Hi, I'd like us to do a solid-body electric guitar, right-handed, six strings, with a tremolo arm. It's for people who have outgrown their first guitar and now play in bands. They want one instrument for a whole evening: bright sounds and thick ones, changed mid-song, and at least one setting that stays quiet near stage lights. No battery. It should feel familiar, so keep the common 648 mm scale. The strings should sit no more than 2.5 mm over the octave fret, and the neck's bow must be adjustable without taking the neck off.

The arm should drop every string by at least a whole tone with no more than 40 N at its tip, lift the pitch a little too, stay where the player leaves it, and come back in tune. It has to take normal ball-end sets (ball 4 mm across, 3 mm long) that pull 340 to 420 N in all, and a new string should go on without opening the back. The output is a standard 6.35 mm mono plug. Cables get stepped on, so the socket must stand a straight pull of 100 N. It hangs from a shoulder for hours, so keep it under 4 kg. With the arm off it must fit our hard case, which is 1,100 x 360 x 75 mm inside.

We'd make about 4,000 a year. It's an upper-middle product: cost matters, but players will notice anything cheap under their hands. We're a normal mid-sized guitar works, with wood machining, finishing and a bench for winding and electronics. Outside we have the usual shops for castings, forgings, machining, sheet metal, pressings, mouldings, sintered parts, springs, printing and plating, and the hardware catalogues.

# The design

**What the strings and the player load**

The heaviest set pulls 420 N on the neck and the bridge, and the player's hand loads the arm.

- Neck: the strings run about 10.4 mm above the middle of its section. With maple at 12,600 MPa and about 22,000 mm⁴ near the first fret, the bow is 420 × 10.4 × 450² / (8 × 12,600 × 22,000) = 0.40 mm. That changes with the string set and the weather, so it needs an adjuster that works both ways.
- Bridge: it must balance 340 to 420 N and still move easily.
- Arm: it is sized for 45 N, a little over the brief's limit, 136 mm from its socket. On a 5 mm rod that is 45 × 136 / 12.3 = 498 MPa. Mild steel would stay bent, so the arm is hardened and tempered 42CrMo4.

**Choices that shape the guitar**

| Question | Chosen | Alternative, and why it loses |
|---|---|---|
| Neck joint | Pocket and four screws | Glued: body and neck could not be finished apart, or the neck changed |
| Headstock | Flat, 5 mm below the glue face | Tilted 10°: its 175 mm length needs a blank about 25 mm deeper |
| Bridge pivot | Two knife edges in grooved posts | Plain 5 mm pin: friction of 512 N × 0.15 × 2.5 mm = 192 N·mm, worth 21 N of string pull |
| Pickups | Two single coils and a humbucker | Three single coils: no thick sound, and none is quiet alone. Two humbuckers: fewer bright sounds |
| Neck adjuster | Two-way rod | One-way rod: cannot cure a neck that bows backward |

**Neck and strings' path**

The maple neck carries a 6 mm rosewood fingerboard with a 350 mm radius and 22 frets. It is 42 mm wide at the nut and 56 mm at the end. Neck and board together are 21 mm deep at fret 1 and 22.5 mm at fret 12.

The truss unit is a 7 × 4 mm bar with a block welded at each end. An M5 rod with opposite threads joins the blocks and moves them 1.6 mm a turn. A wheel with holes for a bar, at the end of the fingerboard, turns it with the neck in place. A quarter turn should bow the neck by about 0.48 mm, an estimate to be tested. The channel leaves only 3.5 mm of maple behind it near the nut.

On a flat headstock the farthest string would leave the nut at only 2°. Two steel guides hold the four thinnest strings down and make that about 6°. Locking 18:1 tuners keep the strings from slipping.

**Bending the pitch and coming back**

The strings act about 9 mm above the pivot and three springs 41.3 mm below it. At 420 N the springs need 420 × 9 / 41.3 = 92 N, or 30.5 N each. At 340 N they need 24.7 N each. The spring rate is 1.86 N/mm, so the claw moves about 3 mm between the two sets. A short block would need stiffer springs, so the block is 40 mm deep and reaches 38 mm into the 45 mm body.

The plate floats 2 mm over the body. A dive ends at 12°, when the block meets its cavity wall. A lift ends at 3.6°, when the plate's heel meets the body; the block is then still more than 1 mm clear, so the springs keep the knife edges seated with the strings off.

At full dive with the heaviest set, three springs of 46 N on a 37.5 mm lever give 5.2 N·m. The strings still hold about 1 N·m of that, and the arm's tip is 115 mm from the pivot, so the hand needs about 37 N.

The thinnest string drops least. It loses 1.8 mm over about 800 mm of wire, which is 200,000 × 0.0415 × 1.8 / 800 = 19 N of its 59 N, or about three semitones.

The arm screws into a socket for packing. A set screw squeezes a nylon bush on it for drag. Ball ends measure 5 mm across their corners and go up 5.2 mm holes in the block, reached through a window in the rear cover. Each saddle has 8 mm of travel for intonation and two height screws.

**Sounds without a battery**

A five-way lever gives neck, neck and middle, middle, middle and bridge, or bridge. The humbucker sits at the bridge, and pulling the tone knob leaves one of its coils working. Conductive paint and two aluminium foils screen the cavities.

**Body**

The body is basswood, close-grained enough for a smooth lacquer and light: about 3.6 litres × 0.43 = 1.55 kg. Cherry would hold the post bushings and screws harder, but at 3.6 × 0.6 = 2.16 kg it would bring the guitar to 4.1 kg, over the limit. Slopes for the forearm and belly make it comfortable.

**Making 4,000 a year**

| Pieces | Material | Process and what it asks |
|---|---|---|
| Body, neck, fingerboard | Basswood, maple, rosewood | Router; round inside corners, flat faces to lie on, sawn fret slots |
| Pickguard | PVC | Routed and bevelled |
| Rear covers, neck cushion | ABS sheet | Steel-rule die; 2 mm at most |
| Markers, side dots | Acetate | Die-cut and crowned; sawn from rod |
| Nut; coil covers, selector tip; bobbins | Bakelite; ABS; PBT-GF30 | Moulded; draft, and slides for the bobbins |
| Bridge, neck and jack plates, claw | DC01 steel | Laser cut, bent or rolled where needed, plated; knife edges hardened and ground |
| Humbucker cover, base | Nickel silver | Drawn; laser cut |
| Coil plates; foils | Phenolic laminate; aluminium | Laser cut |
| Block | S235 steel | Milled, drilled, tapped |
| Saddles, 24,000 a year | Stainless steel | Sintered; no undercuts |
| Posts; bushings, arm socket; knobs, strap buttons | 16MnCr5; 11SMnPb30; brass | Turned, plated |
| Truss bar, blocks, rod; wheel | S355; stainless 304 | Sawn, threaded, welded; wheel turned |
| String guides, spacers | Stainless 304 | Stamped and formed; sawn tube |
| Springs | Spring steel, stainless 301 | Coiled |
| Arm; its bush | 42CrMo4; nylon | Bent while soft, hardened, plated; turned |
| Strap washers; humbucker pad | Felt; foam | Die-cut; sawn |

Tuners, fret wire, magnets, winding wire, potentiometers, selector, jack, strings and screws are bought.

**Order of assembly**

1. Weld the truss unit, lay it in the neck, and glue the fingerboard over it on two pins. Fit nut, markers, frets, tuners and guides.
2. Press in the bushings, fit the posts, and screw on the neck.
3. Mount the humbucker, then the pickguard with its single coils.
4. Fit and solder selector, potentiometers and jack.
5. Seat the bridge, screw on the claw, hook on the springs, and close the back.
6. Fit knobs, strap buttons and arm; string and set up.

**Check against the brief**

| Target | Verdict |
|---|---|
| 648 mm scale | Met: fret 12 lies 324 mm from the nut |
| Strings 2.5 mm at the octave | Met: 1.6 mm treble, 2.2 mm bass as set |
| Neck adjustable in place | Met; range to be tested |
| Whole tone down, 40 N | About three semitones and 37 N by calculation; to be tested |
| Some lift | 3.6° of travel; pitch to be tested |
| Arm stays put, returns in tune | To be tested |
| Sets of 340 to 420 N | Met by 3 mm of claw travel |
| New string without opening the back | Met: the 68 × 14 mm window covers the ball holes, which span 59.2 mm |
| A quiet setting, no battery | Humbucker at the bridge, passive circuit; hum to be tested |
| 6.35 mm plug, 100 N pull | Plug fits; the plate sees 133 MPa, only 5% under DC01's design yield of 140 MPa; pull to be tested, and the 1.5 mm plate made thicker if it bends |
| Under 4 kg | Met: about 3.5 kg, estimated from the volumes |
| Case 1,100 × 360 × 75 mm | Met: 979 × 326 × 66.5 mm, arm off |
| Cost | Not costed; parts and labour to be priced for 4,000 a year before release |

Known trade-offs and open points:

- Basswood saves about 0.6 kg but is softer than cherry, so its hold on the post bushings and screws must be tested before release.
- The single-coil settings will hum.
- The truss unit reaches an estimated 335 MPa at 135° of turn, close to S355's yield, and has no hard stop. This stays open: the unit needs a stop well short of that turn, or a stronger steel.
- The hardened case on the knife edges is thin, so their wear needs testing.
- With an outer saddle fully forward, it clears its post by only 0.3 mm at full dive. The tolerances of saddle, plate and post must be added up before release, and the saddle's forward travel shortened if they use up the gap.

design.py (build123d, millimetres) builds the pieces and their assembly, and ends with product, the parts list, where each made piece names the folder of its shop programs. Part 1 of 3:

FILE: design.py
"""Solid-body electric guitar with a two-point tremolo.

The pieces are drawn with the guitar on its back: x toward the treble side, y up the neck
from the saddle line, z out of the body's face. UPRIGHT stands it on its tail.
"""
from functools import cache
from math import asin, cos, degrees, pi, radians, sin, sqrt, tan

from build123d import *


# Strings and fingerboard
SCALE, FRETS = 648, 22
GAUGES = (1.07, 0.81, 0.61, 0.41, 0.28, 0.23)
NUT_PITCH, BRIDGE_PITCH = 7, 10.8
NUT_ACTION, BASS_ACTION, TREBLE_ACTION = 0.3, 2.2, 1.6
NUT_W, NUT_T, NUT_FLOOR, NUT_GROOVE = 42, 5, 5.5, 0.9
NUT_FALL, BOARD_TAIL_Z, GLUE_PLAY = 4, 7, 0.3  # grooves and fingerboard fall away behind the nut's front edge
HEEL_Y, HEEL_W, HEEL_R, BOARD_END = 171.5, 56, 5.5, 657.5
GLUE_Z, BOARD_T, BOARD_R = 3, 6, 350
CROWN_Z = GLUE_Z + BOARD_T
FRET_W, FRET_H, FRET_BEVEL = 2.4, 1.1, 35
TANG_H, TANG_W, TANG_SHORT, SLOT_W, SLOT_DEPTH = 1.5, 0.68, 0.5, 0.6, 1.8  # the standard sawn slot for fret wire with barbs of 0.9
MARKED, MARKER_L, LONG_MARKER_L, MARKER_W, MARKER_T = (3, 5, 7, 9, 15, 17, 19, 21), 18, 26, 3, 1.5
MARKER_PLAY, DOT_D, DOT_L, DOT_Z, DOT_PAIR = 0.1, 2, 2, 5.5, 8  # dots in the bass edge
INDEX_PINS, PIN_D, PIN_L, PIN_DEPTH = [(14, 210), (-12, 595)], 3, 6, 3.3  # they place the fingerboard on the wet glue
NOTCH_W, NOTCH_L, NOTCH_R, NOTCH_DEPTH = 20.5, 7.5, 3.5, 16

# Body
BODY_T, EDGE_R, POCKET_DEPTH, WOOD_PLAY = 45, 5, 16, 0.1
TAIL, HORN = (0, -138), (-106, 318.5)
JACK_AT, JACK_ANGLE, JACK_EDGE_R, JACK_ARC = (129, -108), -52, 110, 12.5
TREBLE_SIDE = [(158.5, -69), (163.5, -36), (156.5, 2.5), (139, 45), (121.5, 81), (114.5, 107.5), (117.5, 133.5), (129, 167),
               (136, 196.5), (133.5, 217.5), (124.5, 234.5), (113.5, 240.5), (105.5, 236), (102.5, 226), (96.5, 206.5),
               (80.5, 185), (58.5, 177), (42, 179.5), (30.5, 188), (26.5, 199)]
BASS_SIDE = [(-13, 252), (-22, 248.5), (-28, 241.5), (-37, 233.5), (-52, 229), (-75.5, 241.5), (-92, 270), (-97, 296), (-99.5, 311.5),
             HORN, (-114, 318.5), (-122, 312), (-133, 293), (-138, 261.5), (-129, 219.5), (-112.5, 179.5), (-106, 146.5),
             (-113.5, 108), (-134.5, 63), (-155, 16.5), (-162.5, -23.5), (-155.5, -58.5), (-132.5, -92.5), (-92.5, -119.5),
             (-45, -134), TAIL, (49.5, -135.5), (85, -129)]
TONGUE_R = 10
FOREARM_AT, FOREARM_ANGLE, FOREARM_R, FOREARM_W = (-140, 55), 207, 160, 75
BELLY_AT, BELLY_REACH, BELLY_R, BELLY_W = (-200, 135), 135, 70, 55
ROUT_DEPTH, ROUT_R, CHANNEL_W = 16, 3.5, 10
COIL_ROUT, COIL_ROUT_SHIFT = (88, 29), -3.5
CHANNELS = [((30, 150), (30, 55)), ((30, 80), (76, 66))]  # wire ways under the pickguard
CONTROL_ROUT, CONTROL_R, CONTROL_TOP = [(58, 8), (88, -92), (130, -72), (140, 3), (100, 72), (66, 72)], 14, 5
SPRING_ROUT_W, SPRING_ROUT_Y, SPRING_ROUT_R, SPRING_ROUT_DEPTH = 60, 100, 8.5, 16
JACK_BORE, JACK_DEPTH, EARTH_AT, EARTH_D = 22, 42, (10, 93), 5
TAG_AT, TAG_D, TAG_L, TAG_T = (-33, 92.5), 6, 9, 0.4  # earths the conductive paint in the cavities

# Neck
HEAD_Z, SCOOP_L = -2, 17.5
HEAD_TREBLE = [(25, 665.5), (33, 674), (44, 682.5)]
HEAD_SWEEP = [(41, 700), (37, 726), (35.5, 757.5), (36.5, 779.5), (40, 791), (46, 797)]
HEAD_SCROLL = [(50.5, 811), (43, 827), (28, 832.5), (14, 828), (6, 817), (2.5, 804)]
HEAD_BASS = [(-40, 675.5), (-29.5, 667)]
NECK_DEPTHS = {1: 21, 12: 22.5}  # at these frets, with the fingerboard
HEEL_FLARE, HEAD_FLARE = (305, 250, 20, 12), (632, 680, 50, 12)  # from y, to y, wider by, deeper by
NECK_SCREWS = [(x, y) for y in (191, 234) for x in (-14, 14)]
NECK_PLATE, NECK_PLATE_T, CUSHION_T = (42, 59, 5), 2.5, 1

# Truss rod
TRUSS_D, TRUSS_W, BAR_T, TRUSS_FROM, TRUSS_TO, TRUSS_BLOCK_L, TRUSS_THREAD_L = 5, 7, 4, 187, 627, 20, 38
TRUSS_PITCH = 0.8  # left-hand at the heel, right-hand at the nut: 1.6 a turn between the blocks
TRUSS_Z, TRUSS_DEPTH = GLUE_Z - BAR_T - TRUSS_W / 2, BAR_T + TRUSS_W + 2 * WOOD_PLAY
WELD_ROOM_W, WELD_ROOM_DEPTH = 13, BAR_T + 3.5
WHEEL_D, WHEEL_L, WHEEL_Y, SPOKES, SPOKE_D, SPOKE_DEPTH, WELD_CHAMFER = 15, 5.5, 172.5, 6, 3, 3.5, 1.5
TRUSS_L, SLEEVE_L, SLEEVE_D, SLEEVE_BORE = TRUSS_TO - WHEEL_Y, 300, 6.6, 4.6  # the sleeve is stretched on, against rattle

# Tuners and string guides
TUNER_AT, TUNER_PITCH, TUNER_ANGLE, TUNER_RATIO = (-21.5, 683.5), 23.5, 17.5, 18
TUNER_MODULE, WORM_TURNS = 0.4, 5
TUNER_HOLE = 10  # the standard hole for sealed tuners
WORM_Y, WORM_Z, TUNER_POST_D, STRING_HOLE_Z, TUNER_LUG = 6, -19.5, 6, 6.5, (11, -3)
GUIDES = [(0, 705.5), (13.5, 713.5)]
GUIDE_W, GUIDE_T, GUIDE_FLAT, GUIDE_WING, GUIDE_BEND, GUIDE_R, GUIDE_HOLE = 6, 0.6, 8.4, 1.5, 45, 0.6, 2.4
SPACER_D, SPACER_H = 4, 5.5

# Pickguard and covers
GUARD_T, GUARD_BEVEL, GUARD_PLAY = 2.3, 1.5, 0.5
GUARD_EDGES = [[(-20, 218), (-29.5, 217), (-42, 213), (-53.5, 204)],
               [(-53.5, 204), (-49.5, 194.5), (-47.5, 177.5), (-50.5, 149.5), (-59.5, 121), (-67.5, 97), (-69.5, 73), (-62.5, 53),
                (-50.5, 39), (-36.5, 32), (-25, 29.5)],
               [(-25, 29.5), (29, 29.5)], [(29, 29.5), (111.5, 76.5)],
               [(111.5, 76.5), (106.5, 94), (106.5, 118), (113, 144), (123.5, 172.5), (128.5, 198.5), (125.5, 217.5), (115.5, 230)],
               [(115.5, 230), (112, 211.5), (103.5, 193), (86.5, 174), (61, 166.5), (42.5, 170), (29.5, 176.5), (20, 186)],
               [(20, 186), (-20, 218)]]
GUARD_SCREWS = [(-46.5, 203), (-50.5, 130), (-48.5, 46.5), (48.5, 46.5), (104.5, 79.5), (107.5, 148.5), (119, 218), (52.5, 162)]
COVER_T, COVER_LIP, COVER_PLAY, COVER_SCREW_IN, CONTROL_SCREWS = 2, 10, 0.5, 4.5, 5  # rear covers
FOIL_T = 0.1  # screens under the pickguard and the control cover
GUARD_TOP, COVER_SEAT = FOIL_T + GUARD_T, FOIL_T + COVER_T
SPRING_COVER, SPRING_COVER_Y, STRING_WINDOW = (88, 150, 6), 37, (68, 14)
SPRING_COVER_SCREWS = [(x, y) for y in (-32, 28, 106) for x in (-38, 38)]

# Wood screws: clearance hole, countersink, pilot
SMALL_SCREW, NECK_SCREW = (3, 5, 1.8), (4.4, 8, 2.8)
TUNER_PILOT, GUIDE_PILOT, HUM_PILOT, BUTTON_PILOT, CLAW_PILOT = 1.4, 1.6, 2, 2.5, 3
PILOT_DEPTH, TUNER_PILOT_DEPTH, GUIDE_DEPTH, NECK_PILOT_DEPTH = 11.5, 9.5, 11, 14
M3_HOLE, M3_SINK = 3.4, 6.8

# Single-coil pickups
COIL_YS, COIL_TOP_Z, COIL_SCREW_X, COIL_POLE_PITCH, POLE_D, POLE_HOLE = (153, 105.5), 6.5, 38, 10.2, 5, 5.6
COIL_L, COIL_W, COIL_WALL, COIL_EAR_W, COIL_EAR_T = 70, 18, 1.1, 8, 1.5
BOTTOM_T, WINDING_H, TOP_T, ROD_L = 2.5, 11.5, 1.5, 17
COIL_H = WINDING_H + TOP_T + COIL_WALL
COIL_Z = COIL_TOP_Z - COIL_H
COIL_GAP = -COIL_Z - COIL_EAR_T
COIL_SPRING_WIRE, COIL_SPRING_FREE = 0.4, 12  # between the cover's ear and the pickguard; the pickup goes 2 up and 3.5 down
LEAD_NOTCH = (12, 1)  # in the cover's rim, over the ends of the winding
EYELETS, EYELET_HOLE, MAGNET_HOLE, COIL_NUT_HOLE = [(-4, -12.5), (4, -12.5)], 2.5, 5.2, 4.2

# Humbucker
HUM_Y, HUM_TOP_Z, HUM_SCREW_X, HUM_POLE_PITCH, HUM_ROW = 42.5, 9, 39, 10.4, 9
HUM_L, HUM_W, HUM_R, HUM_EDGE_R, HUM_T, HUM_BASE_T, HUM_EAR_W = 70, 39, 3.5, 2, 0.5, 1, 7
BOBBIN_L, BOBBIN_W, BOBBIN_H, FLANGE_T, CORE_L, CORE_W, BOSS_D, BOBBIN_PILOT = 66, 17, 9, 1.2, 59, 7.4, 4.4, 1.7
MAGNET, LEAD_HOLE, HUM_PLAY, HUM_BUILD = (60, 12.7, 3.2), (30.5, 15, 4.5), 0.2, 3.2
HUM_H = MAGNET[2] + BOBBIN_H + HUM_PLAY + HUM_T
HUM_Z = HUM_TOP_Z - HUM_H
HUM_GAP = ROUT_DEPTH + HUM_Z - HUM_BASE_T
HUM_PAD = (32, 34, 15)  # foam, squeezed into the gap so that the pickup doesn't rock

# Bridge
FLOAT, PLATE_T, PLATE_BEND_R, PLATE_X, PLATE_FRONT, PLATE_R = 2, 2.5, 1.5, 36, 12, 4
PLATE_Z = FLOAT + PLATE_T
LIP_Y, LIP_X, LIP_TOP, LIP_R, RELIEF_W, EAR_X, EAR_FRONT, EAR_BACK = -28.5, 35, 14.5, 2, 2, 46.5, -4.5, -26.5
LIP_ROOT = LIP_Y + PLATE_T + PLATE_BEND_R
POST_X, POST_Y, POST_D, POST_HEAD_D, POST_WAIST, POST_TOP, POST_FOOT, POST_KEY = 28, 9, 6, 6.5, 4, 8, -15, 2.5
POST_FLANKS = (30, 70)  # from the axis; the upper one holds the plate down when the strings are off
KNIFE_R, KNIFE_LAND, WAIST_H, BUSHING_D, BUSHING_HOLE, BUSHING_L = 3.6, 0.4, 0.6, 10, 9.9, 20
PIVOT_Y, PIVOT_Z = POST_Y - POST_WAIST / 2, PLATE_Z - KNIFE_LAND / 2
KNIFE_Y, KNIFE_BEVEL = PIVOT_Y + KNIFE_R, PLATE_T - KNIFE_LAND
BLOCK_X, BLOCK_FRONT, BLOCK_R, BLOCK_HEAD, FIN_T, BLOCK_H, BLOCK_EAR_R, BLOCK_BLEND = 33, -7.5, 3, 10, 10, 40, 6.5, 10
FIN_BACK = BLOCK_FRONT - FIN_T
STRING_Y, STRING_HOLE, STRING_SINK, HOOK_HOLE, HOOK_DEPTH = -11.5, 2.5, 4, 2, 10
BALL_D, BALL_L, BALL_HOLE, BALL_DEPTH, DRILL_POINT = 4, 3, 5.2, 20, 118  # a standard ball end goes in sideways, 5 across its corners
BALL_CONE = BALL_HOLE / 2 / tan(radians(DRILL_POINT / 2))
BALL_Z = FLOAT - BLOCK_H + BALL_DEPTH + BALL_CONE * (1 - BALL_L / BALL_HOLE) - BALL_D / 2
BLOCK_SCREWS, BLOCK_THREAD = [(2 * k * BRIDGE_PITCH, -13.5) for k in (-1, 0, 1)], 9
SADDLE_W, SADDLE_L, SADDLE_H, SADDLE_NOSE, SADDLE_DROP, SADDLE_GROOVE = 10.6, 20, 6, 5, 1.5, 0.45
SADDLE_SLOT_W, SADDLE_SLOT_YS, SADDLE_SINK, HEIGHT_SCREW_AT = 3.2, (-8, -14.5), 6, (2.8, -2.75)
SADDLE_YS, SADDLE_GAPS = (-1, 0.5, 2, 0.5, 2, 3.5), (2.8, 10.8)  # as set; least and most room behind a saddle
SOCKET_AT, SOCKET_D, SOCKET_H = (39, -17), 11, 7
SOCKET_SHANK, SOCKET_HOLE, SOCKET_BORE, SOCKET_GUIDE = 8, 8.3, 5.1, 11.5
BUSH_D, BUSH_H, BUSH_BORE, BUSH_SEAT = 7, 6, 4.97, 7.05
BLOCK_EAR_X, BLOCK_BACK = SOCKET_AT[0] + BLOCK_EAR_R, SOCKET_AT[1] - BLOCK_EAR_R
ARM_D, ARM_THREAD_L, ARM_PATH, ARM_RADII = 5, 7.5, [(0, 0, -6), (0, 0, 25), (20, 80, 34), (20, 135, 35)], (10, 20)
DIVE = 12
PULL = degrees(asin(FLOAT / (PIVOT_Y - LIP_ROOT)))
# The block swings in a wide room under a narrow slot, whose shelf stops the plate on a pull
SLOT_FRONT, SLOT_BACK, SHELF_T, SWING_X, SWING_FRONT = -5, -21, 10, 39, -3
SWING_BACK = PIVOT_Y + (FIN_BACK - PIVOT_Y) * cos(radians(DIVE)) + (FLOAT - BLOCK_H - PIVOT_Z) * sin(radians(DIVE))

# Three springs of 28 N at 41 below the pivot balance 380 N of strings at 9 above it
SPRING_D, SPRING_WIRE, SPRING_COILS, SPRING_FREE, SPRING_L, SPRING_Z = 8.7, 1.3, 38, 62, 77, -37
SPRING_Y = BLOCK_FRONT + SPRING_WIRE / 2
SADDLE_SPRING_D, SADDLE_SPRING_WIRE, PICKUP_SPRING_D, PICKUP_SPRING_WIRE = 4.4, 0.3, 4.8, 0.5
CLAW_W, CLAW_T, CLAW_R, CLAW_BASE, CLAW_FLANGE, CLAW_TILT = 52, 1.2, 1.2, 14, 9, 8
CLAW_HOOK_W, CLAW_HOOK_L, CLAW_HOOK_BEND, CLAW_SCREW_X, CLAW_SCREW_Z, CLAW_HOLE = 5, 6, 110, 11, 6.5, 4.5
CLAW_Y, CLAW_Z, CLAW_RELIEF = 89, -38.5, 2

# Controls, jack and strap buttons
VOLUME_AT, TONE_AT, KNOB_D, KNOB_H, KNOB_Z, KNOB_EDGE = (70, 20.5), (102, -34.5), 19, 17, 1, 1
SHAFT_D, SHAFT_TOP, PANEL_THREAD, PANEL_HOLE = 6, 14, 9, 9.5  # pots and jack: M9 x 0.75 bushing; 6 mm pot shaft
KNOB_RECESS, KNOB_BORE, KNOB_SCREW_Z = (15.5, 4.5), (6.1, 14), 9.5
SELECTOR_AT, SELECTOR_ANGLE, SELECTOR_SLOT, SELECTOR_SCREWS = (110.5, 39.5), -60, (30, 2), 41.3  # the standard blade switch's 41.3
LEVER_Z, LEVER_L, LEVER_W, LEVER_T, LEVER_SWING = -22, 35, 3, 1.2, 28
TIP_D, TIP_FOOT_D, TIP_H, TIP_DOME, TIP_GRIP, TIP_TIGHT = 7.5, 5, 12, 2, 8, 0.03
JACK_PLATE, JACK_PLATE_T, JACK_SCREW_ARC = (46, 27), 1.5, 17.5
BUTTON_PROFILE = [(5.5, 0), (5.5, 0.8), (3.7, 2), (3.7, 3), (6.75, 5.8), (6.75, 6.6), (6.35, 7)]
BUTTON_H, BUTTON_HOLE, BUTTON_SINK, FELT_D, FELT_T = BUTTON_PROFILE[-1][1], 3.8, 7, 12, 1.5
DRAFT = 1

UP, DOWN = (Align.CENTER, Align.CENTER, Align.MIN), (Align.CENTER, Align.CENTER, Align.MAX)
UPRIGHT = Pos(0, 0, FELT_T + BUTTON_H - TAIL[1]) * Rot(90, 0, 0)
FLIP, REAR, ALONG = Rot(0, 180, 0), Rot(90, 0, 0), Rot(-90, 0, 0)  # turn z to the back, the tail and the head


# Layout

def six(pitch):
    return [(i - 2.5) * pitch for i in range(6)]


def fret_y(n):
    return SCALE * 2 ** (-n / 12)


def half_width(y):
    return (NUT_W + (HEEL_W - NUT_W) * (SCALE - y) / (SCALE - HEEL_Y)) / 2


def board_z(x):
    return CROWN_Z - BOARD_R + sqrt(BOARD_R ** 2 - x ** 2)


def nut_z(i):
    """Underside of string i at the nut."""
    return board_z(six(NUT_PITCH)[i]) + FRET_H + NUT_ACTION


def saddle_z(i):
    """Underside of saddle i, set for the action at fret 12."""
    action = BASS_ACTION + (TREBLE_ACTION - BASS_ACTION) * i / 5
    octave = board_z(six((NUT_PITCH + BRIDGE_PITCH) / 2)[i]) + FRET_H + action
    return round(2 * octave - nut_z(i) - SADDLE_H + SADDLE_GROOVE, 1)


def saddle_gap(i):
    return SADDLE_YS[i] - SADDLE_L - LIP_Y - PLATE_T


def marker_y(n):
    return (fret_y(n - 1) + fret_y(n)) / 2


def side_dots():
    ys = [marker_y(n) for n in MARKED] + [marker_y(12) + s * DOT_PAIR / 2 for s in (-1, 1)]
    return [Pos(-half_width(y), y, DOT_Z) * Rot(0, -90, 0) for y in ys]


@cache
def body_outline():
    centre = Vector(JACK_AT) - Vector(JACK_EDGE_R, 0).rotate(Axis.Z, JACK_ANGLE)
    side, end = TREBLE_SIDE[-1][0], BASS_SIDE[0][1]
    with BuildSketch() as outline:
        with BuildLine():
            jack = CenterArc(centre, JACK_EDGE_R, JACK_ANGLE - JACK_ARC, 2 * JACK_ARC)
            Spline(jack @ 1, *TREBLE_SIDE, tangents=(jack % 1, (0, 1)), tangent_scalars=(1, 1))
            FilletPolyline(TREBLE_SIDE[-1], (side, end), BASS_SIDE[0], radius=TONGUE_R)
            Spline(*BASS_SIDE, jack @ 0, tangents=((-1, 0), jack % 0), tangent_scalars=(1, 1))
        make_face()
    return outline.sketch


def on_edge(point):
    """A place on the body's edge at mid-thickness, z outward and x along the edge."""
    edge = body_outline().edges().sort_by_distance(point)[0]
    along = edge.tangent_at(edge.param_at_point(point))
    out = along.cross(Vector(0, 0, 1))
    out = -out if body_outline().face().is_inside(Vector(point) + out) else out
    return Plane((*point, -BODY_T / 2), Vector(0, 0, 1).cross(out), out).location


def round_jack(arc, lift=0):
    """A place on the jack plate's seat, so far along the edge."""
    return Pos(0, 0, -JACK_EDGE_R) * Rot(0, degrees(arc / JACK_EDGE_R), 0) * Pos(0, 0, JACK_EDGE_R + lift)


JACK, BUTTONS = on_edge(JACK_AT), [on_edge(HORN), on_edge(TAIL)]
SELECTOR = Location(SELECTOR_AT, SELECTOR_ANGLE)
TUNERS = [Location((*TUNER_AT, HEAD_Z), (0, 0, -TUNER_ANGLE)) * Pos(0, i * TUNER_PITCH) for i in range(6)]
CLAW = Pos(0, CLAW_Y, CLAW_Z) * Rot(CLAW_TILT, 0, 0) * FLIP * Pos(0, 0, -CLAW_SCREW_Z)
CLAW_HOLES = [Pos(s * CLAW_SCREW_X, 0, CLAW_SCREW_Z) * REAR for s in (-1, 1)]
CLAW_SCREWS = [CLAW * hole for hole in CLAW_HOLES]
DRAG = Pos(0, -SOCKET_D / 2, SOCKET_H - BUSH_H / 2) * REAR
SPRING_XS = [2 * k * BRIDGE_PITCH for k in (-1, 0, 1)]
HOOK_XS = [k * BRIDGE_PITCH for k in range(-2, 3)]
BOSS_XS = (-2 * HUM_POLE_PITCH, 2 * HUM_POLE_PITCH)
NECK_PLATE_AT = (0, (NECK_SCREWS[0][1] + NECK_SCREWS[-1][1]) / 2)


def board_outline(play=0):
    with BuildSketch() as outline:
        Polygon(*[(s * (half_width(y) + play), y - play) for s, y in ((-1, HEEL_Y), (1, HEEL_Y), (1, BOARD_END), (-1, BOARD_END))], align=None)
        fillet(outline.vertices().group_by(Axis.Y)[0], HEEL_R + play)
    return outline.sketch


def wheel_notch():
    return patch(-NOTCH_W / 2, NOTCH_W / 2, HEEL_Y - NOTCH_L, HEEL_Y + NOTCH_L, NOTCH_R)


def slot_between(a, b, width):
    with BuildSketch() as slot:
        SlotCenterPoint((Vector(a) + Vector(b)) / 2, b, width)
    return slot.sketch


def humbucker_opening(ear_w):
    with BuildSketch() as opening:
        with Locations((0, HUM_Y)):
            RectangleRounded(HUM_L + 3 * GUARD_PLAY, HUM_W + 3 * GUARD_PLAY, ROUT_R)
            SlotCenterToCenter(2 * HUM_SCREW_X, ear_w)
    return opening.sketch


def pickup_rout():
    with BuildSketch() as rout:
        with Locations([(0, y + COIL_ROUT_SHIFT) for y in COIL_YS]):
            RectangleRounded(*COIL_ROUT, CHANNEL_W)
        add(humbucker_opening(HUM_EAR_W + 3 * GUARD_PLAY))
        add([slot_between(a, b, CHANNEL_W) for a, b in CHANNELS])
    return rout.sketch

def patch(x0, x1, y0, y1, radius):
    with BuildSketch() as area:
        with Locations(((x0 + x1) / 2, (y0 + y1) / 2)):
            RectangleRounded(x1 - x0, y1 - y0, radius)
    return area.sketch


def block_slot():
    return patch(-BLOCK_X - 1, BLOCK_X + 1, SLOT_BACK, SLOT_FRONT, ROUT_R)


def ear_rout():
    """Clears the ears of both block and plate."""
    return patch(BLOCK_X - BLOCK_BLEND - 1, EAR_X, EAR_BACK - 0.5, SLOT_FRONT, ROUT_R)


def swing_room():
    return patch(-SWING_X, SWING_X, SWING_BACK, SWING_FRONT, SPRING_ROUT_R)


def spring_rout():
    return patch(-SPRING_ROUT_W / 2, SPRING_ROUT_W / 2, BLOCK_BACK, SPRING_ROUT_Y, SPRING_ROUT_R)


def control_outline(grow=0):
    with BuildSketch() as outline:
        Polygon(*CONTROL_ROUT, align=None)
        fillet(outline.vertices(), CONTROL_R)
        if grow:
            offset(amount=grow)
    return outline.sketch


def control_screws():
    line = control_outline(COVER_LIP - COVER_SCREW_IN).wire()
    return [(round((p := line @ (k / CONTROL_SCREWS)).X), round(p.Y)) for k in range(CONTROL_SCREWS)]


def drill(places, d, depth):
    """Flat-bottomed holes that go in along -z of each place."""
    with Locations(places):
        Cylinder(d / 2, depth, align=DOWN, mode=Mode.SUBTRACT)


def at_z(points, z, turn=Rot()):
    return [Pos(*p, z) * turn for p in points]


# Wood

def make_body():
    with BuildPart() as body:
        extrude(body_outline(), BODY_T, dir=(0, 0, -1))
        # Forearm slope
        with BuildSketch(Location(FOREARM_AT, FOREARM_ANGLE) * REAR):
            Rectangle(FOREARM_W, 2 * BODY_T, align=(Align.MIN, Align.CENTER))
            with Locations((0, -FOREARM_R)):
                Circle(FOREARM_R, mode=Mode.SUBTRACT)
        extrude(amount=300, both=True, mode=Mode.SUBTRACT)
        # Belly cut
        with BuildSketch(Location((*BELLY_AT, -BODY_T), 180) * REAR):
            with Locations((BELLY_REACH, 0)):
                Rectangle(BELLY_W, 2 * BODY_T, align=(Align.MAX, Align.CENTER))
            with Locations((BELLY_REACH, BELLY_R)):
                Circle(BELLY_R, mode=Mode.SUBTRACT)
        revolve(axis=Axis((*BELLY_AT, 0), (0, 0, 1)), mode=Mode.SUBTRACT)
        walls = body.faces().filter_by(lambda f: abs(f.normal_at().Z) < 0.01)
        fillet(walls.edges().filter_by(lambda e: abs((e % 0.5).Z) < 0.9), EDGE_R)
        # Routs in the face
        extrude(board_outline(WOOD_PLAY), -POCKET_DEPTH, mode=Mode.SUBTRACT)
        extrude(pickup_rout(), -ROUT_DEPTH, mode=Mode.SUBTRACT)
        extrude(block_slot(), -SHELF_T, mode=Mode.SUBTRACT)
        extrude(ear_rout(), -ROUT_DEPTH, mode=Mode.SUBTRACT)
        with BuildSketch(SELECTOR):
            SlotOverall(*SELECTOR_SLOT)
        extrude(amount=-CONTROL_TOP, mode=Mode.SUBTRACT)
        # Routs in the back
        back = Pos(0, 0, -BODY_T)
        extrude(back * spring_rout(), SPRING_ROUT_DEPTH, mode=Mode.SUBTRACT)
        extrude(back * swing_room(), BODY_T - SHELF_T, mode=Mode.SUBTRACT)
        extrude(back * control_outline(), BODY_T - CONTROL_TOP, mode=Mode.SUBTRACT)
        extrude(back * control_outline(COVER_LIP + COVER_PLAY), COVER_SEAT, mode=Mode.SUBTRACT)
        # Holes
        drill([(s * POST_X, POST_Y) for s in (-1, 1)], BUSHING_HOLE, BUSHING_L + 1)
        drill(NECK_SCREWS, NECK_SCREW[0], BODY_T)
        drill([EARTH_AT], EARTH_D, BODY_T)
        drill([VOLUME_AT, TONE_AT], PANEL_HOLE, CONTROL_TOP)
        drill([SELECTOR * Pos(s * SELECTOR_SCREWS / 2, 0) for s in (-1, 1)], M3_HOLE, CONTROL_TOP)
        drill(GUARD_SCREWS, SMALL_SCREW[2], PILOT_DEPTH)
        drill(at_z(SPRING_COVER_SCREWS, -BODY_T, FLIP) + at_z(control_screws(), COVER_SEAT - BODY_T, FLIP), SMALL_SCREW[2], PILOT_DEPTH)
        for place, d, depth in jig_holes():
            drill([place * Pos(0, 0, 1)], d, depth + 1)
    return body.part


def jig_holes():
    """The body's holes that are drilled in a jig: place, diameter, depth."""
    wall = (SPRING_ROUT_Y - CLAW_Y) / cos(radians(CLAW_TILT))
    return [(JACK, JACK_BORE, JACK_DEPTH), *[(JACK * round_jack(s * JACK_SCREW_ARC), SMALL_SCREW[2], PILOT_DEPTH) for s in (-1, 1)],
            *[(b, BUTTON_PILOT, 23) for b in BUTTONS], *[(c * Pos(0, 0, -wall), CLAW_PILOT, 35) for c in CLAW_SCREWS],
            *[(Pos(s * HUM_SCREW_X, HUM_Y, -ROUT_DEPTH), HUM_PILOT, 18) for s in (-1, 1)], (Pos(*TAG_AT, -ROUT_DEPTH), HUM_PILOT, PILOT_DEPTH)]


def neck_outline():
    end = half_width(BOARD_END)
    row = (-sin(radians(TUNER_ANGLE)), -cos(radians(TUNER_ANGLE)))
    with BuildSketch() as outline:
        with BuildLine():
            Spline((end, BOARD_END), *HEAD_TREBLE)
            Spline(HEAD_TREBLE[-1], *HEAD_SWEEP)
            Spline(HEAD_SWEEP[-1], *HEAD_SCROLL, tangents=((0.7, 0.7), row), tangent_scalars=(1, 1))
            Line(HEAD_SCROLL[-1], HEAD_BASS[0])
            Spline(*HEAD_BASS, (-end, BOARD_END))
            Line((-end, BOARD_END), (end, BOARD_END))
        make_face()
        fillet([outline.vertices().sort_by_distance(p)[0] for p in (HEAD_TREBLE[-1], HEAD_BASS[0])], 2)
        add(board_outline())
    return outline.sketch


def neck_axes(y):
    """The neck's back is half an ellipse, which flares out into the heel and the headstock."""
    (y0, d0), (y1, d1) = [(fret_y(n), d) for n, d in NECK_DEPTHS.items()]
    start, end, wider, deeper = HEEL_FLARE if y < y1 else HEAD_FLARE
    flare = max(0, (y - start) / (end - start)) ** 2
    return half_width(y) + 0.2 + wider * flare, d0 + (d1 - d0) * (y - y0) / (y1 - y0) - BOARD_T + deeper * flare


def neck_section(y):
    with BuildSketch(Plane.XZ.offset(-y)) as section:
        with Locations((0, GLUE_Z)):
            Ellipse(*neck_axes(y))
    return section.sketch


def make_neck():
    with BuildPart() as back:
        loft([neck_section(HEEL_FLARE[0]), neck_section(HEAD_FLARE[0])])
        for y0, y1, *_ in (HEEL_FLARE, HEAD_FLARE):
            loft([neck_section(y0 + (y1 - y0) * k / 8) for k in range(9)])
            with Locations((0, y1)):
                Box(200, 200, 100, align=(Align.CENTER, Align.MIN if y1 > y0 else Align.MAX, Align.CENTER))
    with BuildPart() as neck:
        extrude(Pos(0, 0, GLUE_Z) * neck_outline(), GLUE_Z + POCKET_DEPTH, dir=(0, 0, -1))
        add(back.part, mode=Mode.INTERSECT)
        with BuildSketch(Plane.YZ):
            with BuildLine():
                scoop = TangentArc((BOARD_END + SCOOP_L, HEAD_Z), (BOARD_END, GLUE_Z), tangent=(-1, 0))
                Polyline(scoop @ 1, (900, GLUE_Z), (900, HEAD_Z), scoop @ 0)
            make_face()
        extrude(amount=60, both=True, mode=Mode.SUBTRACT)
        for rout, depth in ((truss_channel(), TRUSS_DEPTH), (rod_way(), TRUSS_DEPTH), (wheel_notch(), NOTCH_DEPTH), *[(room, WELD_ROOM_DEPTH) for room in weld_rooms()]):
            extrude(Pos(0, 0, GLUE_Z) * rout, -depth, mode=Mode.SUBTRACT)
        drill(at_z(INDEX_PINS, GLUE_Z), PIN_D, PIN_DEPTH)
        drill(TUNERS, TUNER_HOLE, BODY_T)
        drill(at_z(GUIDES, HEAD_Z), GUIDE_PILOT, GUIDE_DEPTH)
        drill(at_z(tuner_screws(), -POCKET_DEPTH, FLIP), TUNER_PILOT, TUNER_PILOT_DEPTH)
        drill(at_z(NECK_SCREWS, -POCKET_DEPTH, FLIP), NECK_SCREW[2], NECK_PILOT_DEPTH)
    return neck.part


def truss_channel():
    """Its round ends stop the bar's corners, with 0.4 of play at each end."""
    return slot_between((0, TRUSS_FROM + 0.4), (0, TRUSS_TO - 0.4), TRUSS_W + 2 * WOOD_PLAY)


def weld_rooms():
    """Room for the beads that join the blocks to the bar."""
    return [patch(-WELD_ROOM_W / 2, WELD_ROOM_W / 2, y - 0.5, y + TRUSS_BLOCK_L + 0.5, 3) for y in (TRUSS_FROM, TRUSS_TO - TRUSS_BLOCK_L)]


def rod_way():
    return slot_between((0, HEEL_Y), (0, TRUSS_FROM), TRUSS_D + 0.5)


def tuner_screws():
    return [tuple((t * Pos(*TUNER_LUG)).position)[:2] for t in TUNERS]


def marker_pockets():
    return [(marker_y(n), MARKER_L) for n in MARKED] + [(marker_y(12), LONG_MARKER_L)]


def make_fingerboard():
    with BuildPart() as board:
        extrude(Pos(0, 0, GLUE_Z) * board_outline(), BOARD_T + 1)
        with Locations((0, SCALE / 2, CROWN_Z - BOARD_R)):
            Cylinder(BOARD_R, 2 * SCALE, rotation=(90, 0, 0), mode=Mode.INTERSECT)
        extrude(wheel_notch(), 2 * CROWN_Z, mode=Mode.SUBTRACT)
        # Fret slots, which follow the radius
        with BuildSketch(*[Plane.XZ.offset(-fret_y(n)) for n in range(1, FRETS + 1)]):
            Rectangle(2 * HEEL_W, 2 * CROWN_Z, align=(Align.CENTER, Align.MIN))
            with Locations((0, CROWN_Z - BOARD_R)):
                Circle(BOARD_R - SLOT_DEPTH, mode=Mode.SUBTRACT)
        extrude(amount=SLOT_W / 2, both=True, mode=Mode.SUBTRACT)
        for z, length in ((NUT_FLOOR, NUT_T + GLUE_PLAY), (BOARD_TAIL_Z, BOARD_END - SCALE)):
            with Locations((0, SCALE + length / 2, z)):
                Box(2 * HEEL_W, length, BOARD_T, align=UP, mode=Mode.SUBTRACT)
        with BuildSketch(Plane.XY.offset(CROWN_Z - MARKER_T)):
            for y, length in marker_pockets():
                with Locations((0, y)):
                    SlotOverall(length + MARKER_PLAY, MARKER_W + MARKER_PLAY)
        extrude(amount=BOARD_T, mode=Mode.SUBTRACT)
        drill(at_z(INDEX_PINS, GLUE_Z, FLIP), PIN_D, PIN_DEPTH)
        drill([dot * Pos(0, 0, 1) for dot in side_dots()], DOT_D, DOT_L + 1)
    return board.part


# Neck fittings

def make_fret(n):
    """The tang is drawn at its mean width; its barbs bite 0.15 into each wall of the slot"""
    w = half_width(fret_y(n))
    edge = board_z(w) - CROWN_Z
    half = [(w, edge), (w - 3 * tan(radians(FRET_BEVEL)), edge + 3)]
    with BuildPart() as fret:
        with BuildSketch(Plane.YZ):
            with BuildLine():
                ThreePointArc((-FRET_W / 2, 0), (0, FRET_H), (FRET_W / 2, 0))
                Line((-FRET_W / 2, 0), (FRET_W / 2, 0))
            make_face()
        revolve(axis=Axis((0, 0, -BOARD_R), (0, 1, 0)))
        with BuildSketch(Plane.XZ):
            Polygon((-w, edge - 1), (w, edge - 1), *half, *[(-x, z) for x, z in half[::-1]], align=None)
        extrude(amount=FRET_W, both=True, mode=Mode.INTERSECT)
        with BuildPart():
            with BuildSketch(Plane.XY.offset(-BOARD_T)):
                Rectangle(2 * (w - TANG_SHORT), TANG_W)
            extrude(amount=BOARD_T + FRET_H)
            with Locations((0, 0, -BOARD_R)):
                Cylinder(BOARD_R + FRET_H / 2, FRET_W, rotation=(90, 0, 0), mode=Mode.INTERSECT)
                Cylinder(BOARD_R - TANG_H, FRET_W, rotation=(90, 0, 0), mode=Mode.SUBTRACT)
    return fret.part


def make_marker(length=MARKER_L):
    """Crowned to lie flush with the fingerboard."""
    with BuildPart() as marker:
        with BuildSketch():
            SlotOverall(length, MARKER_W)
        extrude(amount=MARKER_T + 1)
        with Locations((0, 0, MARKER_T - BOARD_R)):
            Cylinder(BOARD_R, 2 * MARKER_W, rotation=(90, 0, 0), mode=Mode.INTERSECT)
    return marker.part


def make_long_marker():
    return make_marker(LONG_MARKER_L)


def make_side_dot():
    with BuildPart() as dot:
        Cylinder(DOT_D / 2, DOT_L, align=DOWN)
    return dot.part


def make_string_nut():
    with BuildPart() as nut:
        with BuildSketch():
            RectangleRounded(NUT_W, NUT_T, 0.5)
        extrude(amount=BOARD_T + 1, taper=DRAFT / 2)
        with Locations((0, 0, nut_z(2) + NUT_GROOVE - NUT_FLOOR - BOARD_R)):
            Cylinder(BOARD_R, 2 * NUT_T, rotation=(90, 0, 0), mode=Mode.INTERSECT)
        # V grooves, each as deep as its string needs and highest at the front
        with BuildSketch(Plane.XZ.offset(NUT_T / 2)):
            with Locations([(x, nut_z(i) - NUT_FLOOR - 0.2 * GAUGES[i] + 2) for i, x in enumerate(six(NUT_PITCH))]):
                RegularPolygon(2, 4)
        extrude(amount=2 * NUT_T, dir=(0, 1, -tan(radians(NUT_FALL))), mode=Mode.SUBTRACT)
    return nut.part


def make_truss_bar():
    with BuildPart() as bar:
        Box(TRUSS_W, TRUSS_TO - TRUSS_FROM, BAR_T, align=(Align.CENTER, Align.MIN, Align.MAX))
    return bar.part


def make_truss_block():
    """Tapped M5: left-hand at the heel, right-hand at the nut, so that a clockwise turn draws them together."""
    with BuildPart() as block:
        Box(TRUSS_W, TRUSS_W, TRUSS_BLOCK_L, align=UP)
        Hole(TRUSS_D / 2)
    return block.part


def make_truss_rod():
    with BuildPart() as rod:
        Cylinder(TRUSS_D / 2, TRUSS_L, align=UP)
        chamfer(rod.edges().filter_by(GeomType.CIRCLE), 0.5)
    return rod.part


def make_truss_wheel():
    with BuildPart() as wheel:
        Cylinder(WHEEL_D / 2, WHEEL_L, align=UP)
        chamfer(wheel.edges().filter_by(GeomType.CIRCLE), 0.5)
        with Locations(FLIP):
            CounterSinkHole(TRUSS_D / 2, TRUSS_D / 2 + WELD_CHAMFER, counter_sink_angle=90)
        drill(spoke_holes(), SPOKE_D, SPOKE_DEPTH)
    return wheel.part


def spoke_holes():
    return [Rot(0, 0, 360 * k / SPOKES) * Pos(WHEEL_D / 2, 0, WHEEL_L / 2) * Rot(0, 90, 0) for k in range(SPOKES)]


def bent_strip(start, heading, t, r, bend, leg):
    """Section of a bend to the left and the leg after it; start lies on the outer face."""
    with BuildSketch() as section:
        with BuildLine():
            arc = JernArc(start, heading, r + t, bend)
            tip = PolarLine(arc @ 1, leg, direction=arc % 1)
            inward = (arc % 1).rotate(Axis.Z, 90) * t
            inner = TangentArc(Vector(start) + Vector(heading).rotate(Axis.Z, 90) * t, arc @ 1 + inward, tangent=heading)
            Polyline(tip @ 1, tip @ 1 + inward, inner @ 1)
            Line(start, inner @ 0)
        make_face()
    return section.sketch


def make_string_guide():
    """Drawn upside down: the wings turn toward the headstock."""
    with BuildPart() as guide:
        extrude(Plane.XZ * bent_strip((GUIDE_FLAT / 2, 0), (1, 0), GUIDE_T, GUIDE_R, GUIDE_BEND, GUIDE_WING), GUIDE_W / 2, both=True)
        mirror(about=Plane.YZ)
        Box(GUIDE_FLAT, GUIDE_W, GUIDE_T, align=UP)
        Hole(GUIDE_HOLE / 2)
    return guide.part


def tube(d, bore, length):
    with BuildPart() as part:
        Cylinder(d / 2, length, align=UP)
        Hole(bore / 2)
    return part.part


def make_guide_spacer():
    return tube(SPACER_D, GUIDE_HOLE, SPACER_H)


# Plates and covers

def plate(outline, t, holes, d, sink=0):
    with BuildPart() as part:
        extrude(outline, t)
        with Locations(at_z(holes, t)):
            CounterSinkHole(d / 2, sink / 2, counter_sink_angle=90) if sink else Hole(d / 2)
    return part.part


def neck_plate_holes():
    return [(x, y - NECK_PLATE_AT[1]) for x, y in NECK_SCREWS]


def make_neck_plate():
    return plate(RectangleRounded(*NECK_PLATE), NECK_PLATE_T, neck_plate_holes(), *NECK_SCREW[:2])


def make_neck_cushion():
    return plate(RectangleRounded(*NECK_PLATE), CUSHION_T, neck_plate_holes(), NECK_SCREW[0])


def make_spring_cover():
    outline = Pos(0, SPRING_COVER_Y) * RectangleRounded(*SPRING_COVER) - Pos(0, STRING_Y) * SlotOverall(*STRING_WINDOW)
    return plate(outline, COVER_T, SPRING_COVER_SCREWS, *SMALL_SCREW[:2])


def make_control_cover(t=COVER_T, sink=SMALL_SCREW[1]):
    """Drawn as it is seen from the back."""
    outline = Face(mirror(control_outline(COVER_LIP), Plane.YZ).wire())
    outline = outline if outline.normal_at().Z > 0 else -outline
    return plate(outline, t, [(-x, y) for x, y in control_screws()], SMALL_SCREW[0], sink)


def make_cover_foil():
    return make_control_cover(FOIL_T, 0)


def guard_outline():
    with BuildSketch() as outline:
        with BuildLine():
            for points in GUARD_EDGES:
                Spline(*points) if len(points) > 2 else Line(*points)
        make_face()
        fillet([outline.vertices().sort_by_distance(GUARD_EDGES[k][0])[0] for k in (1, 4, 5)], 2)
    return outline.sketch


def guard_openings():
    with BuildSketch() as openings:
        add(board_outline(GUARD_PLAY / 2))
        add(humbucker_opening(HUM_EAR_W - GUARD_PLAY))
        with Locations([(0, y) for y in COIL_YS]):
            SlotOverall(COIL_L + GUARD_PLAY, COIL_W + GUARD_PLAY)
    return openings.sketch

def coil_screws():
    return [(s * COIL_SCREW_X, y) for y in COIL_YS for s in (-1, 1)]


def make_pickguard():
    with BuildPart() as guard:
        extrude(guard_outline(), GUARD_T, dir=(0, 0, 1))
        chamfer(guard.edges().group_by(Axis.Z)[-1], GUARD_BEVEL)
        extrude(guard_openings(), GUARD_T, mode=Mode.SUBTRACT)
        with Locations(at_z(GUARD_SCREWS, GUARD_T)):
            CounterSinkHole(SMALL_SCREW[0] / 2, SMALL_SCREW[1] / 2, counter_sink_angle=90)
        with Locations(coil_screws()):
            Hole(M3_HOLE / 2)
    return guard.part


def make_guard_foil():
    with BuildPart() as foil:
        extrude(guard_outline(), FOIL_T, dir=(0, 0, 1))
        extrude(guard_openings(), FOIL_T, mode=Mode.SUBTRACT)
        with Locations(GUARD_SCREWS + coil_screws()):
            Hole(M3_HOLE / 2)
    return foil.part


def make_jack_plate():
    """An oval, rolled to the body's edge."""
    with BuildPart() as part:
        with BuildSketch(Plane.XY.offset(-JACK_PLATE[1])):
            SlotOverall(*JACK_PLATE)
        extrude(amount=2 * JACK_PLATE[1])
        with Locations((0, 0, -JACK_EDGE_R)):
            Cylinder(JACK_EDGE_R + JACK_PLATE_T, BODY_T, rotation=(90, 0, 0), mode=Mode.INTERSECT)
            Cylinder(JACK_EDGE_R, BODY_T, rotation=(90, 0, 0), mode=Mode.SUBTRACT)
        Hole(PANEL_HOLE / 2)
        with Locations([round_jack(s * JACK_SCREW_ARC, JACK_PLATE_T) for s in (-1, 1)]):
            CounterSinkHole(SMALL_SCREW[0] / 2, SMALL_SCREW[1] / 2, counter_sink_angle=90)
    return part.part


# Pickups

def coil_plate_outline(bottom):
    with BuildSketch() as outline:
        if bottom:
            SlotOverall(COIL_L, COIL_W)
            SlotCenterToCenter(2 * COIL_SCREW_X, COIL_EAR_W)
            with Locations((0, EYELETS[0][1] / 2)):
                RectangleRounded(COIL_W, 8 - EYELETS[0][1], 3)
        else:
            SlotOverall(COIL_L - 3, COIL_W - 3)
    return outline.sketch


def make_coil_top():
    return plate(coil_plate_outline(False), TOP_T, [(x, 0) for x in six(COIL_POLE_PITCH)], MAGNET_HOLE)


def make_coil_bottom():
    with BuildPart() as bottom:
        add(plate(coil_plate_outline(True), BOTTOM_T, [(x, 0) for x in six(COIL_POLE_PITCH)], MAGNET_HOLE))
        drill(at_z(EYELETS, BOTTOM_T), EYELET_HOLE, BOTTOM_T)
        drill([(s * COIL_SCREW_X, 0, BOTTOM_T) for s in (-1, 1)], COIL_NUT_HOLE, BOTTOM_T)
    return bottom.part


def coil_cover_room():
    with BuildPart() as room:
        with BuildSketch():
            SlotOverall(COIL_L - 2 * COIL_WALL, COIL_W - 2 * COIL_WALL)
        extrude(amount=COIL_H - COIL_WALL, taper=DRAFT / 2)
        fillet(room.edges().group_by(Axis.Z)[-1], 0.3)
        Box(LEAD_NOTCH[0], COIL_W, LEAD_NOTCH[1], align=(Align.CENTER, Align.MAX, Align.MIN))
    return room.part


def make_coil_cover():
    with BuildPart() as cover:
        with BuildSketch():
            SlotOverall(COIL_L, COIL_W)
        extrude(amount=COIL_H, taper=DRAFT / 2)
        fillet(cover.edges().group_by(Axis.Z)[-1], COIL_WALL)
        with BuildSketch():
            SlotCenterToCenter(2 * COIL_SCREW_X, COIL_EAR_W)
        extrude(amount=COIL_EAR_T)
        add(coil_cover_room(), mode=Mode.SUBTRACT)
        drill([(x, 0, COIL_H) for x in six(COIL_POLE_PITCH)], POLE_HOLE, COIL_H)
        drill([(s * COIL_SCREW_X, 0, COIL_EAR_T) for s in (-1, 1)], M3_HOLE, COIL_EAR_T)
    return cover.part


def make_winding(outside, inside, h):
    with BuildPart() as winding:
        with BuildSketch():
            SlotOverall(*outside)
            SlotOverall(*inside, mode=Mode.SUBTRACT)
        extrude(amount=h)
    return winding.part


def humbucker_shell(inset):
    with BuildPart() as shell:
        with BuildSketch():
            RectangleRounded(HUM_L - 2 * inset, HUM_W - 2 * inset, HUM_R - inset)
        extrude(amount=HUM_H - inset)
        fillet(shell.edges().group_by(Axis.Z)[-1], HUM_EDGE_R - inset)
    return shell.part


def make_humbucker_cover():
    with BuildPart() as cover:
        add(humbucker_shell(0))
        add(humbucker_shell(HUM_T), mode=Mode.SUBTRACT)
        drill([(x, -HUM_ROW, HUM_H) for x in six(HUM_POLE_PITCH)], POLE_HOLE, HUM_H)
    return cover.part


def make_humbucker_base():
    with BuildPart() as base:
        with BuildSketch():
            RectangleRounded(HUM_L, HUM_W, HUM_R)
            SlotCenterToCenter(2 * HUM_SCREW_X, HUM_EAR_W)
            with Locations([(s * HUM_SCREW_X, 0) for s in (-1, 1)]):
                Circle(M3_HOLE / 2, mode=Mode.SUBTRACT)
            with Locations([(x, s * HUM_ROW) for x in BOSS_XS for s in (-1, 1)]):
                Circle(1.2, mode=Mode.SUBTRACT)
            with Locations(LEAD_HOLE[:2]):
                Circle(LEAD_HOLE[2] / 2, mode=Mode.SUBTRACT)
        extrude(amount=HUM_BASE_T)
    return base.part


def bobbin_blank():
    """The flanges thin toward their rims, so that the slides draw."""
    rim = FLANGE_T - BOBBIN_W / 2 * tan(radians(DRAFT))
    with BuildPart() as bobbin:
        with BuildSketch():
            SlotOverall(BOBBIN_L, BOBBIN_W)
        extrude(amount=BOBBIN_H)
        with BuildSketch(Plane.YZ):
            half = [(0, FLANGE_T), (BOBBIN_W / 2, rim), (BOBBIN_W, rim), (BOBBIN_W, BOBBIN_H - rim), (BOBBIN_W / 2, BOBBIN_H - rim), (0, BOBBIN_H - FLANGE_T)]
            Polygon(*half, *[(-y, z) for y, z in half[-2:0:-1]], align=None)
        extrude(amount=BOBBIN_L, both=True, mode=Mode.SUBTRACT)
        with BuildSketch():
            SlotOverall(CORE_L, CORE_W)
        extrude(amount=BOBBIN_H)
        with Locations([(x, 0) for x in BOSS_XS]):
            Cylinder(BOSS_D / 2, MAGNET[2], align=DOWN)
        with Locations([(k * HUM_POLE_PITCH, 0, -MAGNET[2]) for k in range(-2, 3)]):
            Cone(BOBBIN_PILOT / 2 + 0.06, BOBBIN_PILOT / 2 - 0.06, MAGNET[2] + BOBBIN_H, align=UP, mode=Mode.SUBTRACT)
    return bobbin.part


def make_bobbin():
    with BuildPart() as bobbin:
        add(bobbin_blank())
        drill([(x, 0, BOBBIN_H) for x in six(HUM_POLE_PITCH)], POLE_D, BOBBIN_H)  # M5
    return bobbin.part


# Bridge

def bridge_outline(lip):
    """The plate with its lip laid out flat, so far behind the bend's start."""
    end, relief, corner = LIP_ROOT - lip, LIP_ROOT + RELIEF_W, LIP_R if lip else 0
    with BuildSketch() as outline:
        with BuildLine():
            FilletPolyline((-PLATE_X, end), (LIP_X, end), (LIP_X, relief), (LIP_X + RELIEF_W, relief),
                           (LIP_X + RELIEF_W, EAR_BACK), (EAR_X, EAR_BACK), (EAR_X, EAR_FRONT), (PLATE_X, EAR_FRONT), (PLATE_X, PLATE_FRONT),
                           (-PLATE_X, PLATE_FRONT), radius=[corner, corner, 0.9, 0.9, 0.9, ROUT_R, 4, 1.5, PLATE_R, PLATE_R], close=True)
        make_face()
        with Locations([(s * POST_X, KNIFE_Y + KNIFE_R) for s in (-1, 1)]):
            SlotCenterToCenter(2 * KNIFE_R, 2 * KNIFE_R, rotation=90, mode=Mode.SUBTRACT)
    return outline.sketch


def lip_holes():
    return [Pos(x, LIP_Y, saddle_z(i) + SADDLE_H / 2) * REAR for i, x in enumerate(six(BRIDGE_PITCH))]


def make_bridge_plate():
    with BuildPart() as part:
        extrude(Pos(0, 0, FLOAT) * bridge_outline(0), PLATE_T, dir=(0, 0, 1))
        section = bent_strip((-LIP_ROOT, FLOAT), (1, 0), PLATE_T, PLATE_BEND_R, 90, LIP_TOP - PLATE_Z - PLATE_BEND_R)
        extrude(Plane((LIP_X, 0, 0), (0, -1, 0), (-1, 0, 0)) * section, LIP_X + PLATE_X, dir=(-1, 0, 0))
        fillet(part.edges().group_by(Axis.Z)[-1].filter_by(Axis.Y), LIP_R)
        # Knife edges, countersunk from below, so that their flat tops go under the posts' heads
        with Locations([(s * POST_X, KNIFE_Y, FLOAT) for s in (-1, 1)]):
            Cone(KNIFE_R + KNIFE_BEVEL, KNIFE_R, KNIFE_BEVEL, align=UP, mode=Mode.SUBTRACT)
        with Locations(at_z(BLOCK_SCREWS, PLATE_Z)):
            CounterSinkHole(M3_HOLE / 2, M3_SINK / 2, counter_sink_angle=90)
        with Locations([(x, STRING_Y, PLATE_Z) for x in six(BRIDGE_PITCH)]):
            CounterSinkHole(STRING_HOLE / 2, STRING_SINK / 2, PLATE_T, counter_sink_angle=90)
        drill([(*SOCKET_AT, PLATE_Z)], SOCKET_HOLE, PLATE_T)
        drill(lip_holes(), M3_HOLE, PLATE_T)
    return part.part


def block_head():
    """The fin's outline, with an ear for the arm's socket."""
    with BuildSketch() as head:
        with BuildLine():
            FilletPolyline((-BLOCK_X, FIN_BACK), (BLOCK_X - BLOCK_EAR_R, FIN_BACK), (BLOCK_X, BLOCK_BACK), (BLOCK_EAR_X, BLOCK_BACK),
                           (BLOCK_EAR_X, BLOCK_FRONT), (-BLOCK_X, BLOCK_FRONT), radius=[BLOCK_R, BLOCK_BLEND, *[BLOCK_R] * 4], close=True)
        make_face()
    return head.sketch


def block_fin():
    return patch(-BLOCK_X, BLOCK_X, FIN_BACK, BLOCK_FRONT, BLOCK_R)


def make_block():
    strings = [(x, STRING_Y) for x in six(BRIDGE_PITCH)]
    with BuildPart() as block:
        extrude(block_head(), BLOCK_HEAD, dir=(0, 0, -1))
        extrude(block_fin(), -BLOCK_H)
        drill(strings, STRING_HOLE, BLOCK_H)
        drill(BLOCK_SCREWS, 3, BLOCK_THREAD)  # M3
        drill([SOCKET_AT], SOCKET_SHANK, BLOCK_HEAD)
        drill(at_z(strings, -BLOCK_H, FLIP), BALL_HOLE, BALL_DEPTH)
        with Locations(at_z(strings, BALL_DEPTH - BLOCK_H)):
            Cone(BALL_HOLE / 2, 0, BALL_CONE, align=UP, mode=Mode.SUBTRACT)
        drill(at_z([(x, STRING_Y) for x in HOOK_XS], -BLOCK_H, FLIP), HOOK_HOLE, HOOK_DEPTH)
    return block.part


def saddle_outline():
    return patch(-SADDLE_W / 2, SADDLE_W / 2, -SADDLE_L, 0, 0.8)


def saddle_slot():
    return slot_between(*[(0, y) for y in SADDLE_SLOT_YS], SADDLE_SLOT_W)


def saddle_blank():
    with BuildPart() as blank:
        extrude(saddle_outline(), SADDLE_H)
        with BuildSketch(Plane.YZ):
            Polygon((-SADDLE_NOSE, SADDLE_H), (0, SADDLE_H - SADDLE_DROP), (0, SADDLE_H), align=None)
        extrude(amount=SADDLE_W, both=True, mode=Mode.SUBTRACT)
        with BuildSketch(Plane.XZ):
            with Locations((0, SADDLE_H - SADDLE_GROOVE + 1)):
                RegularPolygon(1, 4)
        extrude(amount=-SADDLE_SLOT_YS[0], mode=Mode.SUBTRACT)
        extrude(saddle_slot(), SADDLE_H, mode=Mode.SUBTRACT)
    return blank.part


def make_saddle():
    with BuildPart() as saddle:
        add(saddle_blank())
        # A countersink breaks the edge that the string bends over
        with Locations((0, SADDLE_SLOT_YS[0], SADDLE_H)):
            Cone(1, SADDLE_SINK / 2, SADDLE_SINK / 2 - 1, align=DOWN, mode=Mode.SUBTRACT)
        drill([(s * HEIGHT_SCREW_AT[0], HEIGHT_SCREW_AT[1], SADDLE_H) for s in (-1, 1)], 3, SADDLE_H)  # M3
        drill([Pos(0, -SADDLE_L, SADDLE_H / 2) * REAR], 3, SADDLE_L + SADDLE_SLOT_YS[1])  # M3
    return saddle.part


def turned(profile):
    """A round piece from its (radius, z) outline."""
    with BuildPart() as part:
        with BuildSketch(Plane.XZ):
            Polygon(*profile, align=None)
        revolve(axis=Axis.Z)
    return part.part


def post_profile():
    r, head, waist = POST_D / 2, POST_HEAD_D / 2, POST_WAIST / 2
    lower, upper = [tan(radians(a)) for a in POST_FLANKS]
    low, high = PIVOT_Z - WAIST_H / 2, PIVOT_Z + WAIST_H / 2
    return [(r - 0.6, POST_FOOT), (r, POST_FOOT + 0.6), (r, low - (r - waist) / lower), (waist, low), (waist, high),
            (head, high + (head - waist) / upper), (head, POST_TOP - 0.4), (head - 0.4, POST_TOP)]


def make_pivot_post():
    with BuildPart() as post:
        add(turned([(0, POST_FOOT), *post_profile(), (0, POST_TOP)]))
        with BuildSketch(Plane.XY.offset(POST_TOP)):
            RegularPolygon(POST_KEY / 2, 6, major_radius=False)
        extrude(amount=-POST_KEY, mode=Mode.SUBTRACT)
        drill([(0, 0, POST_TOP)], POST_KEY, POST_KEY + 0.3)
    return post.part


def bushing_profile():
    r = BUSHING_D / 2
    return [(r - 0.5, -BUSHING_L), (r, 1.5 - BUSHING_L), (r, -0.3), (r - 0.3, 0)]
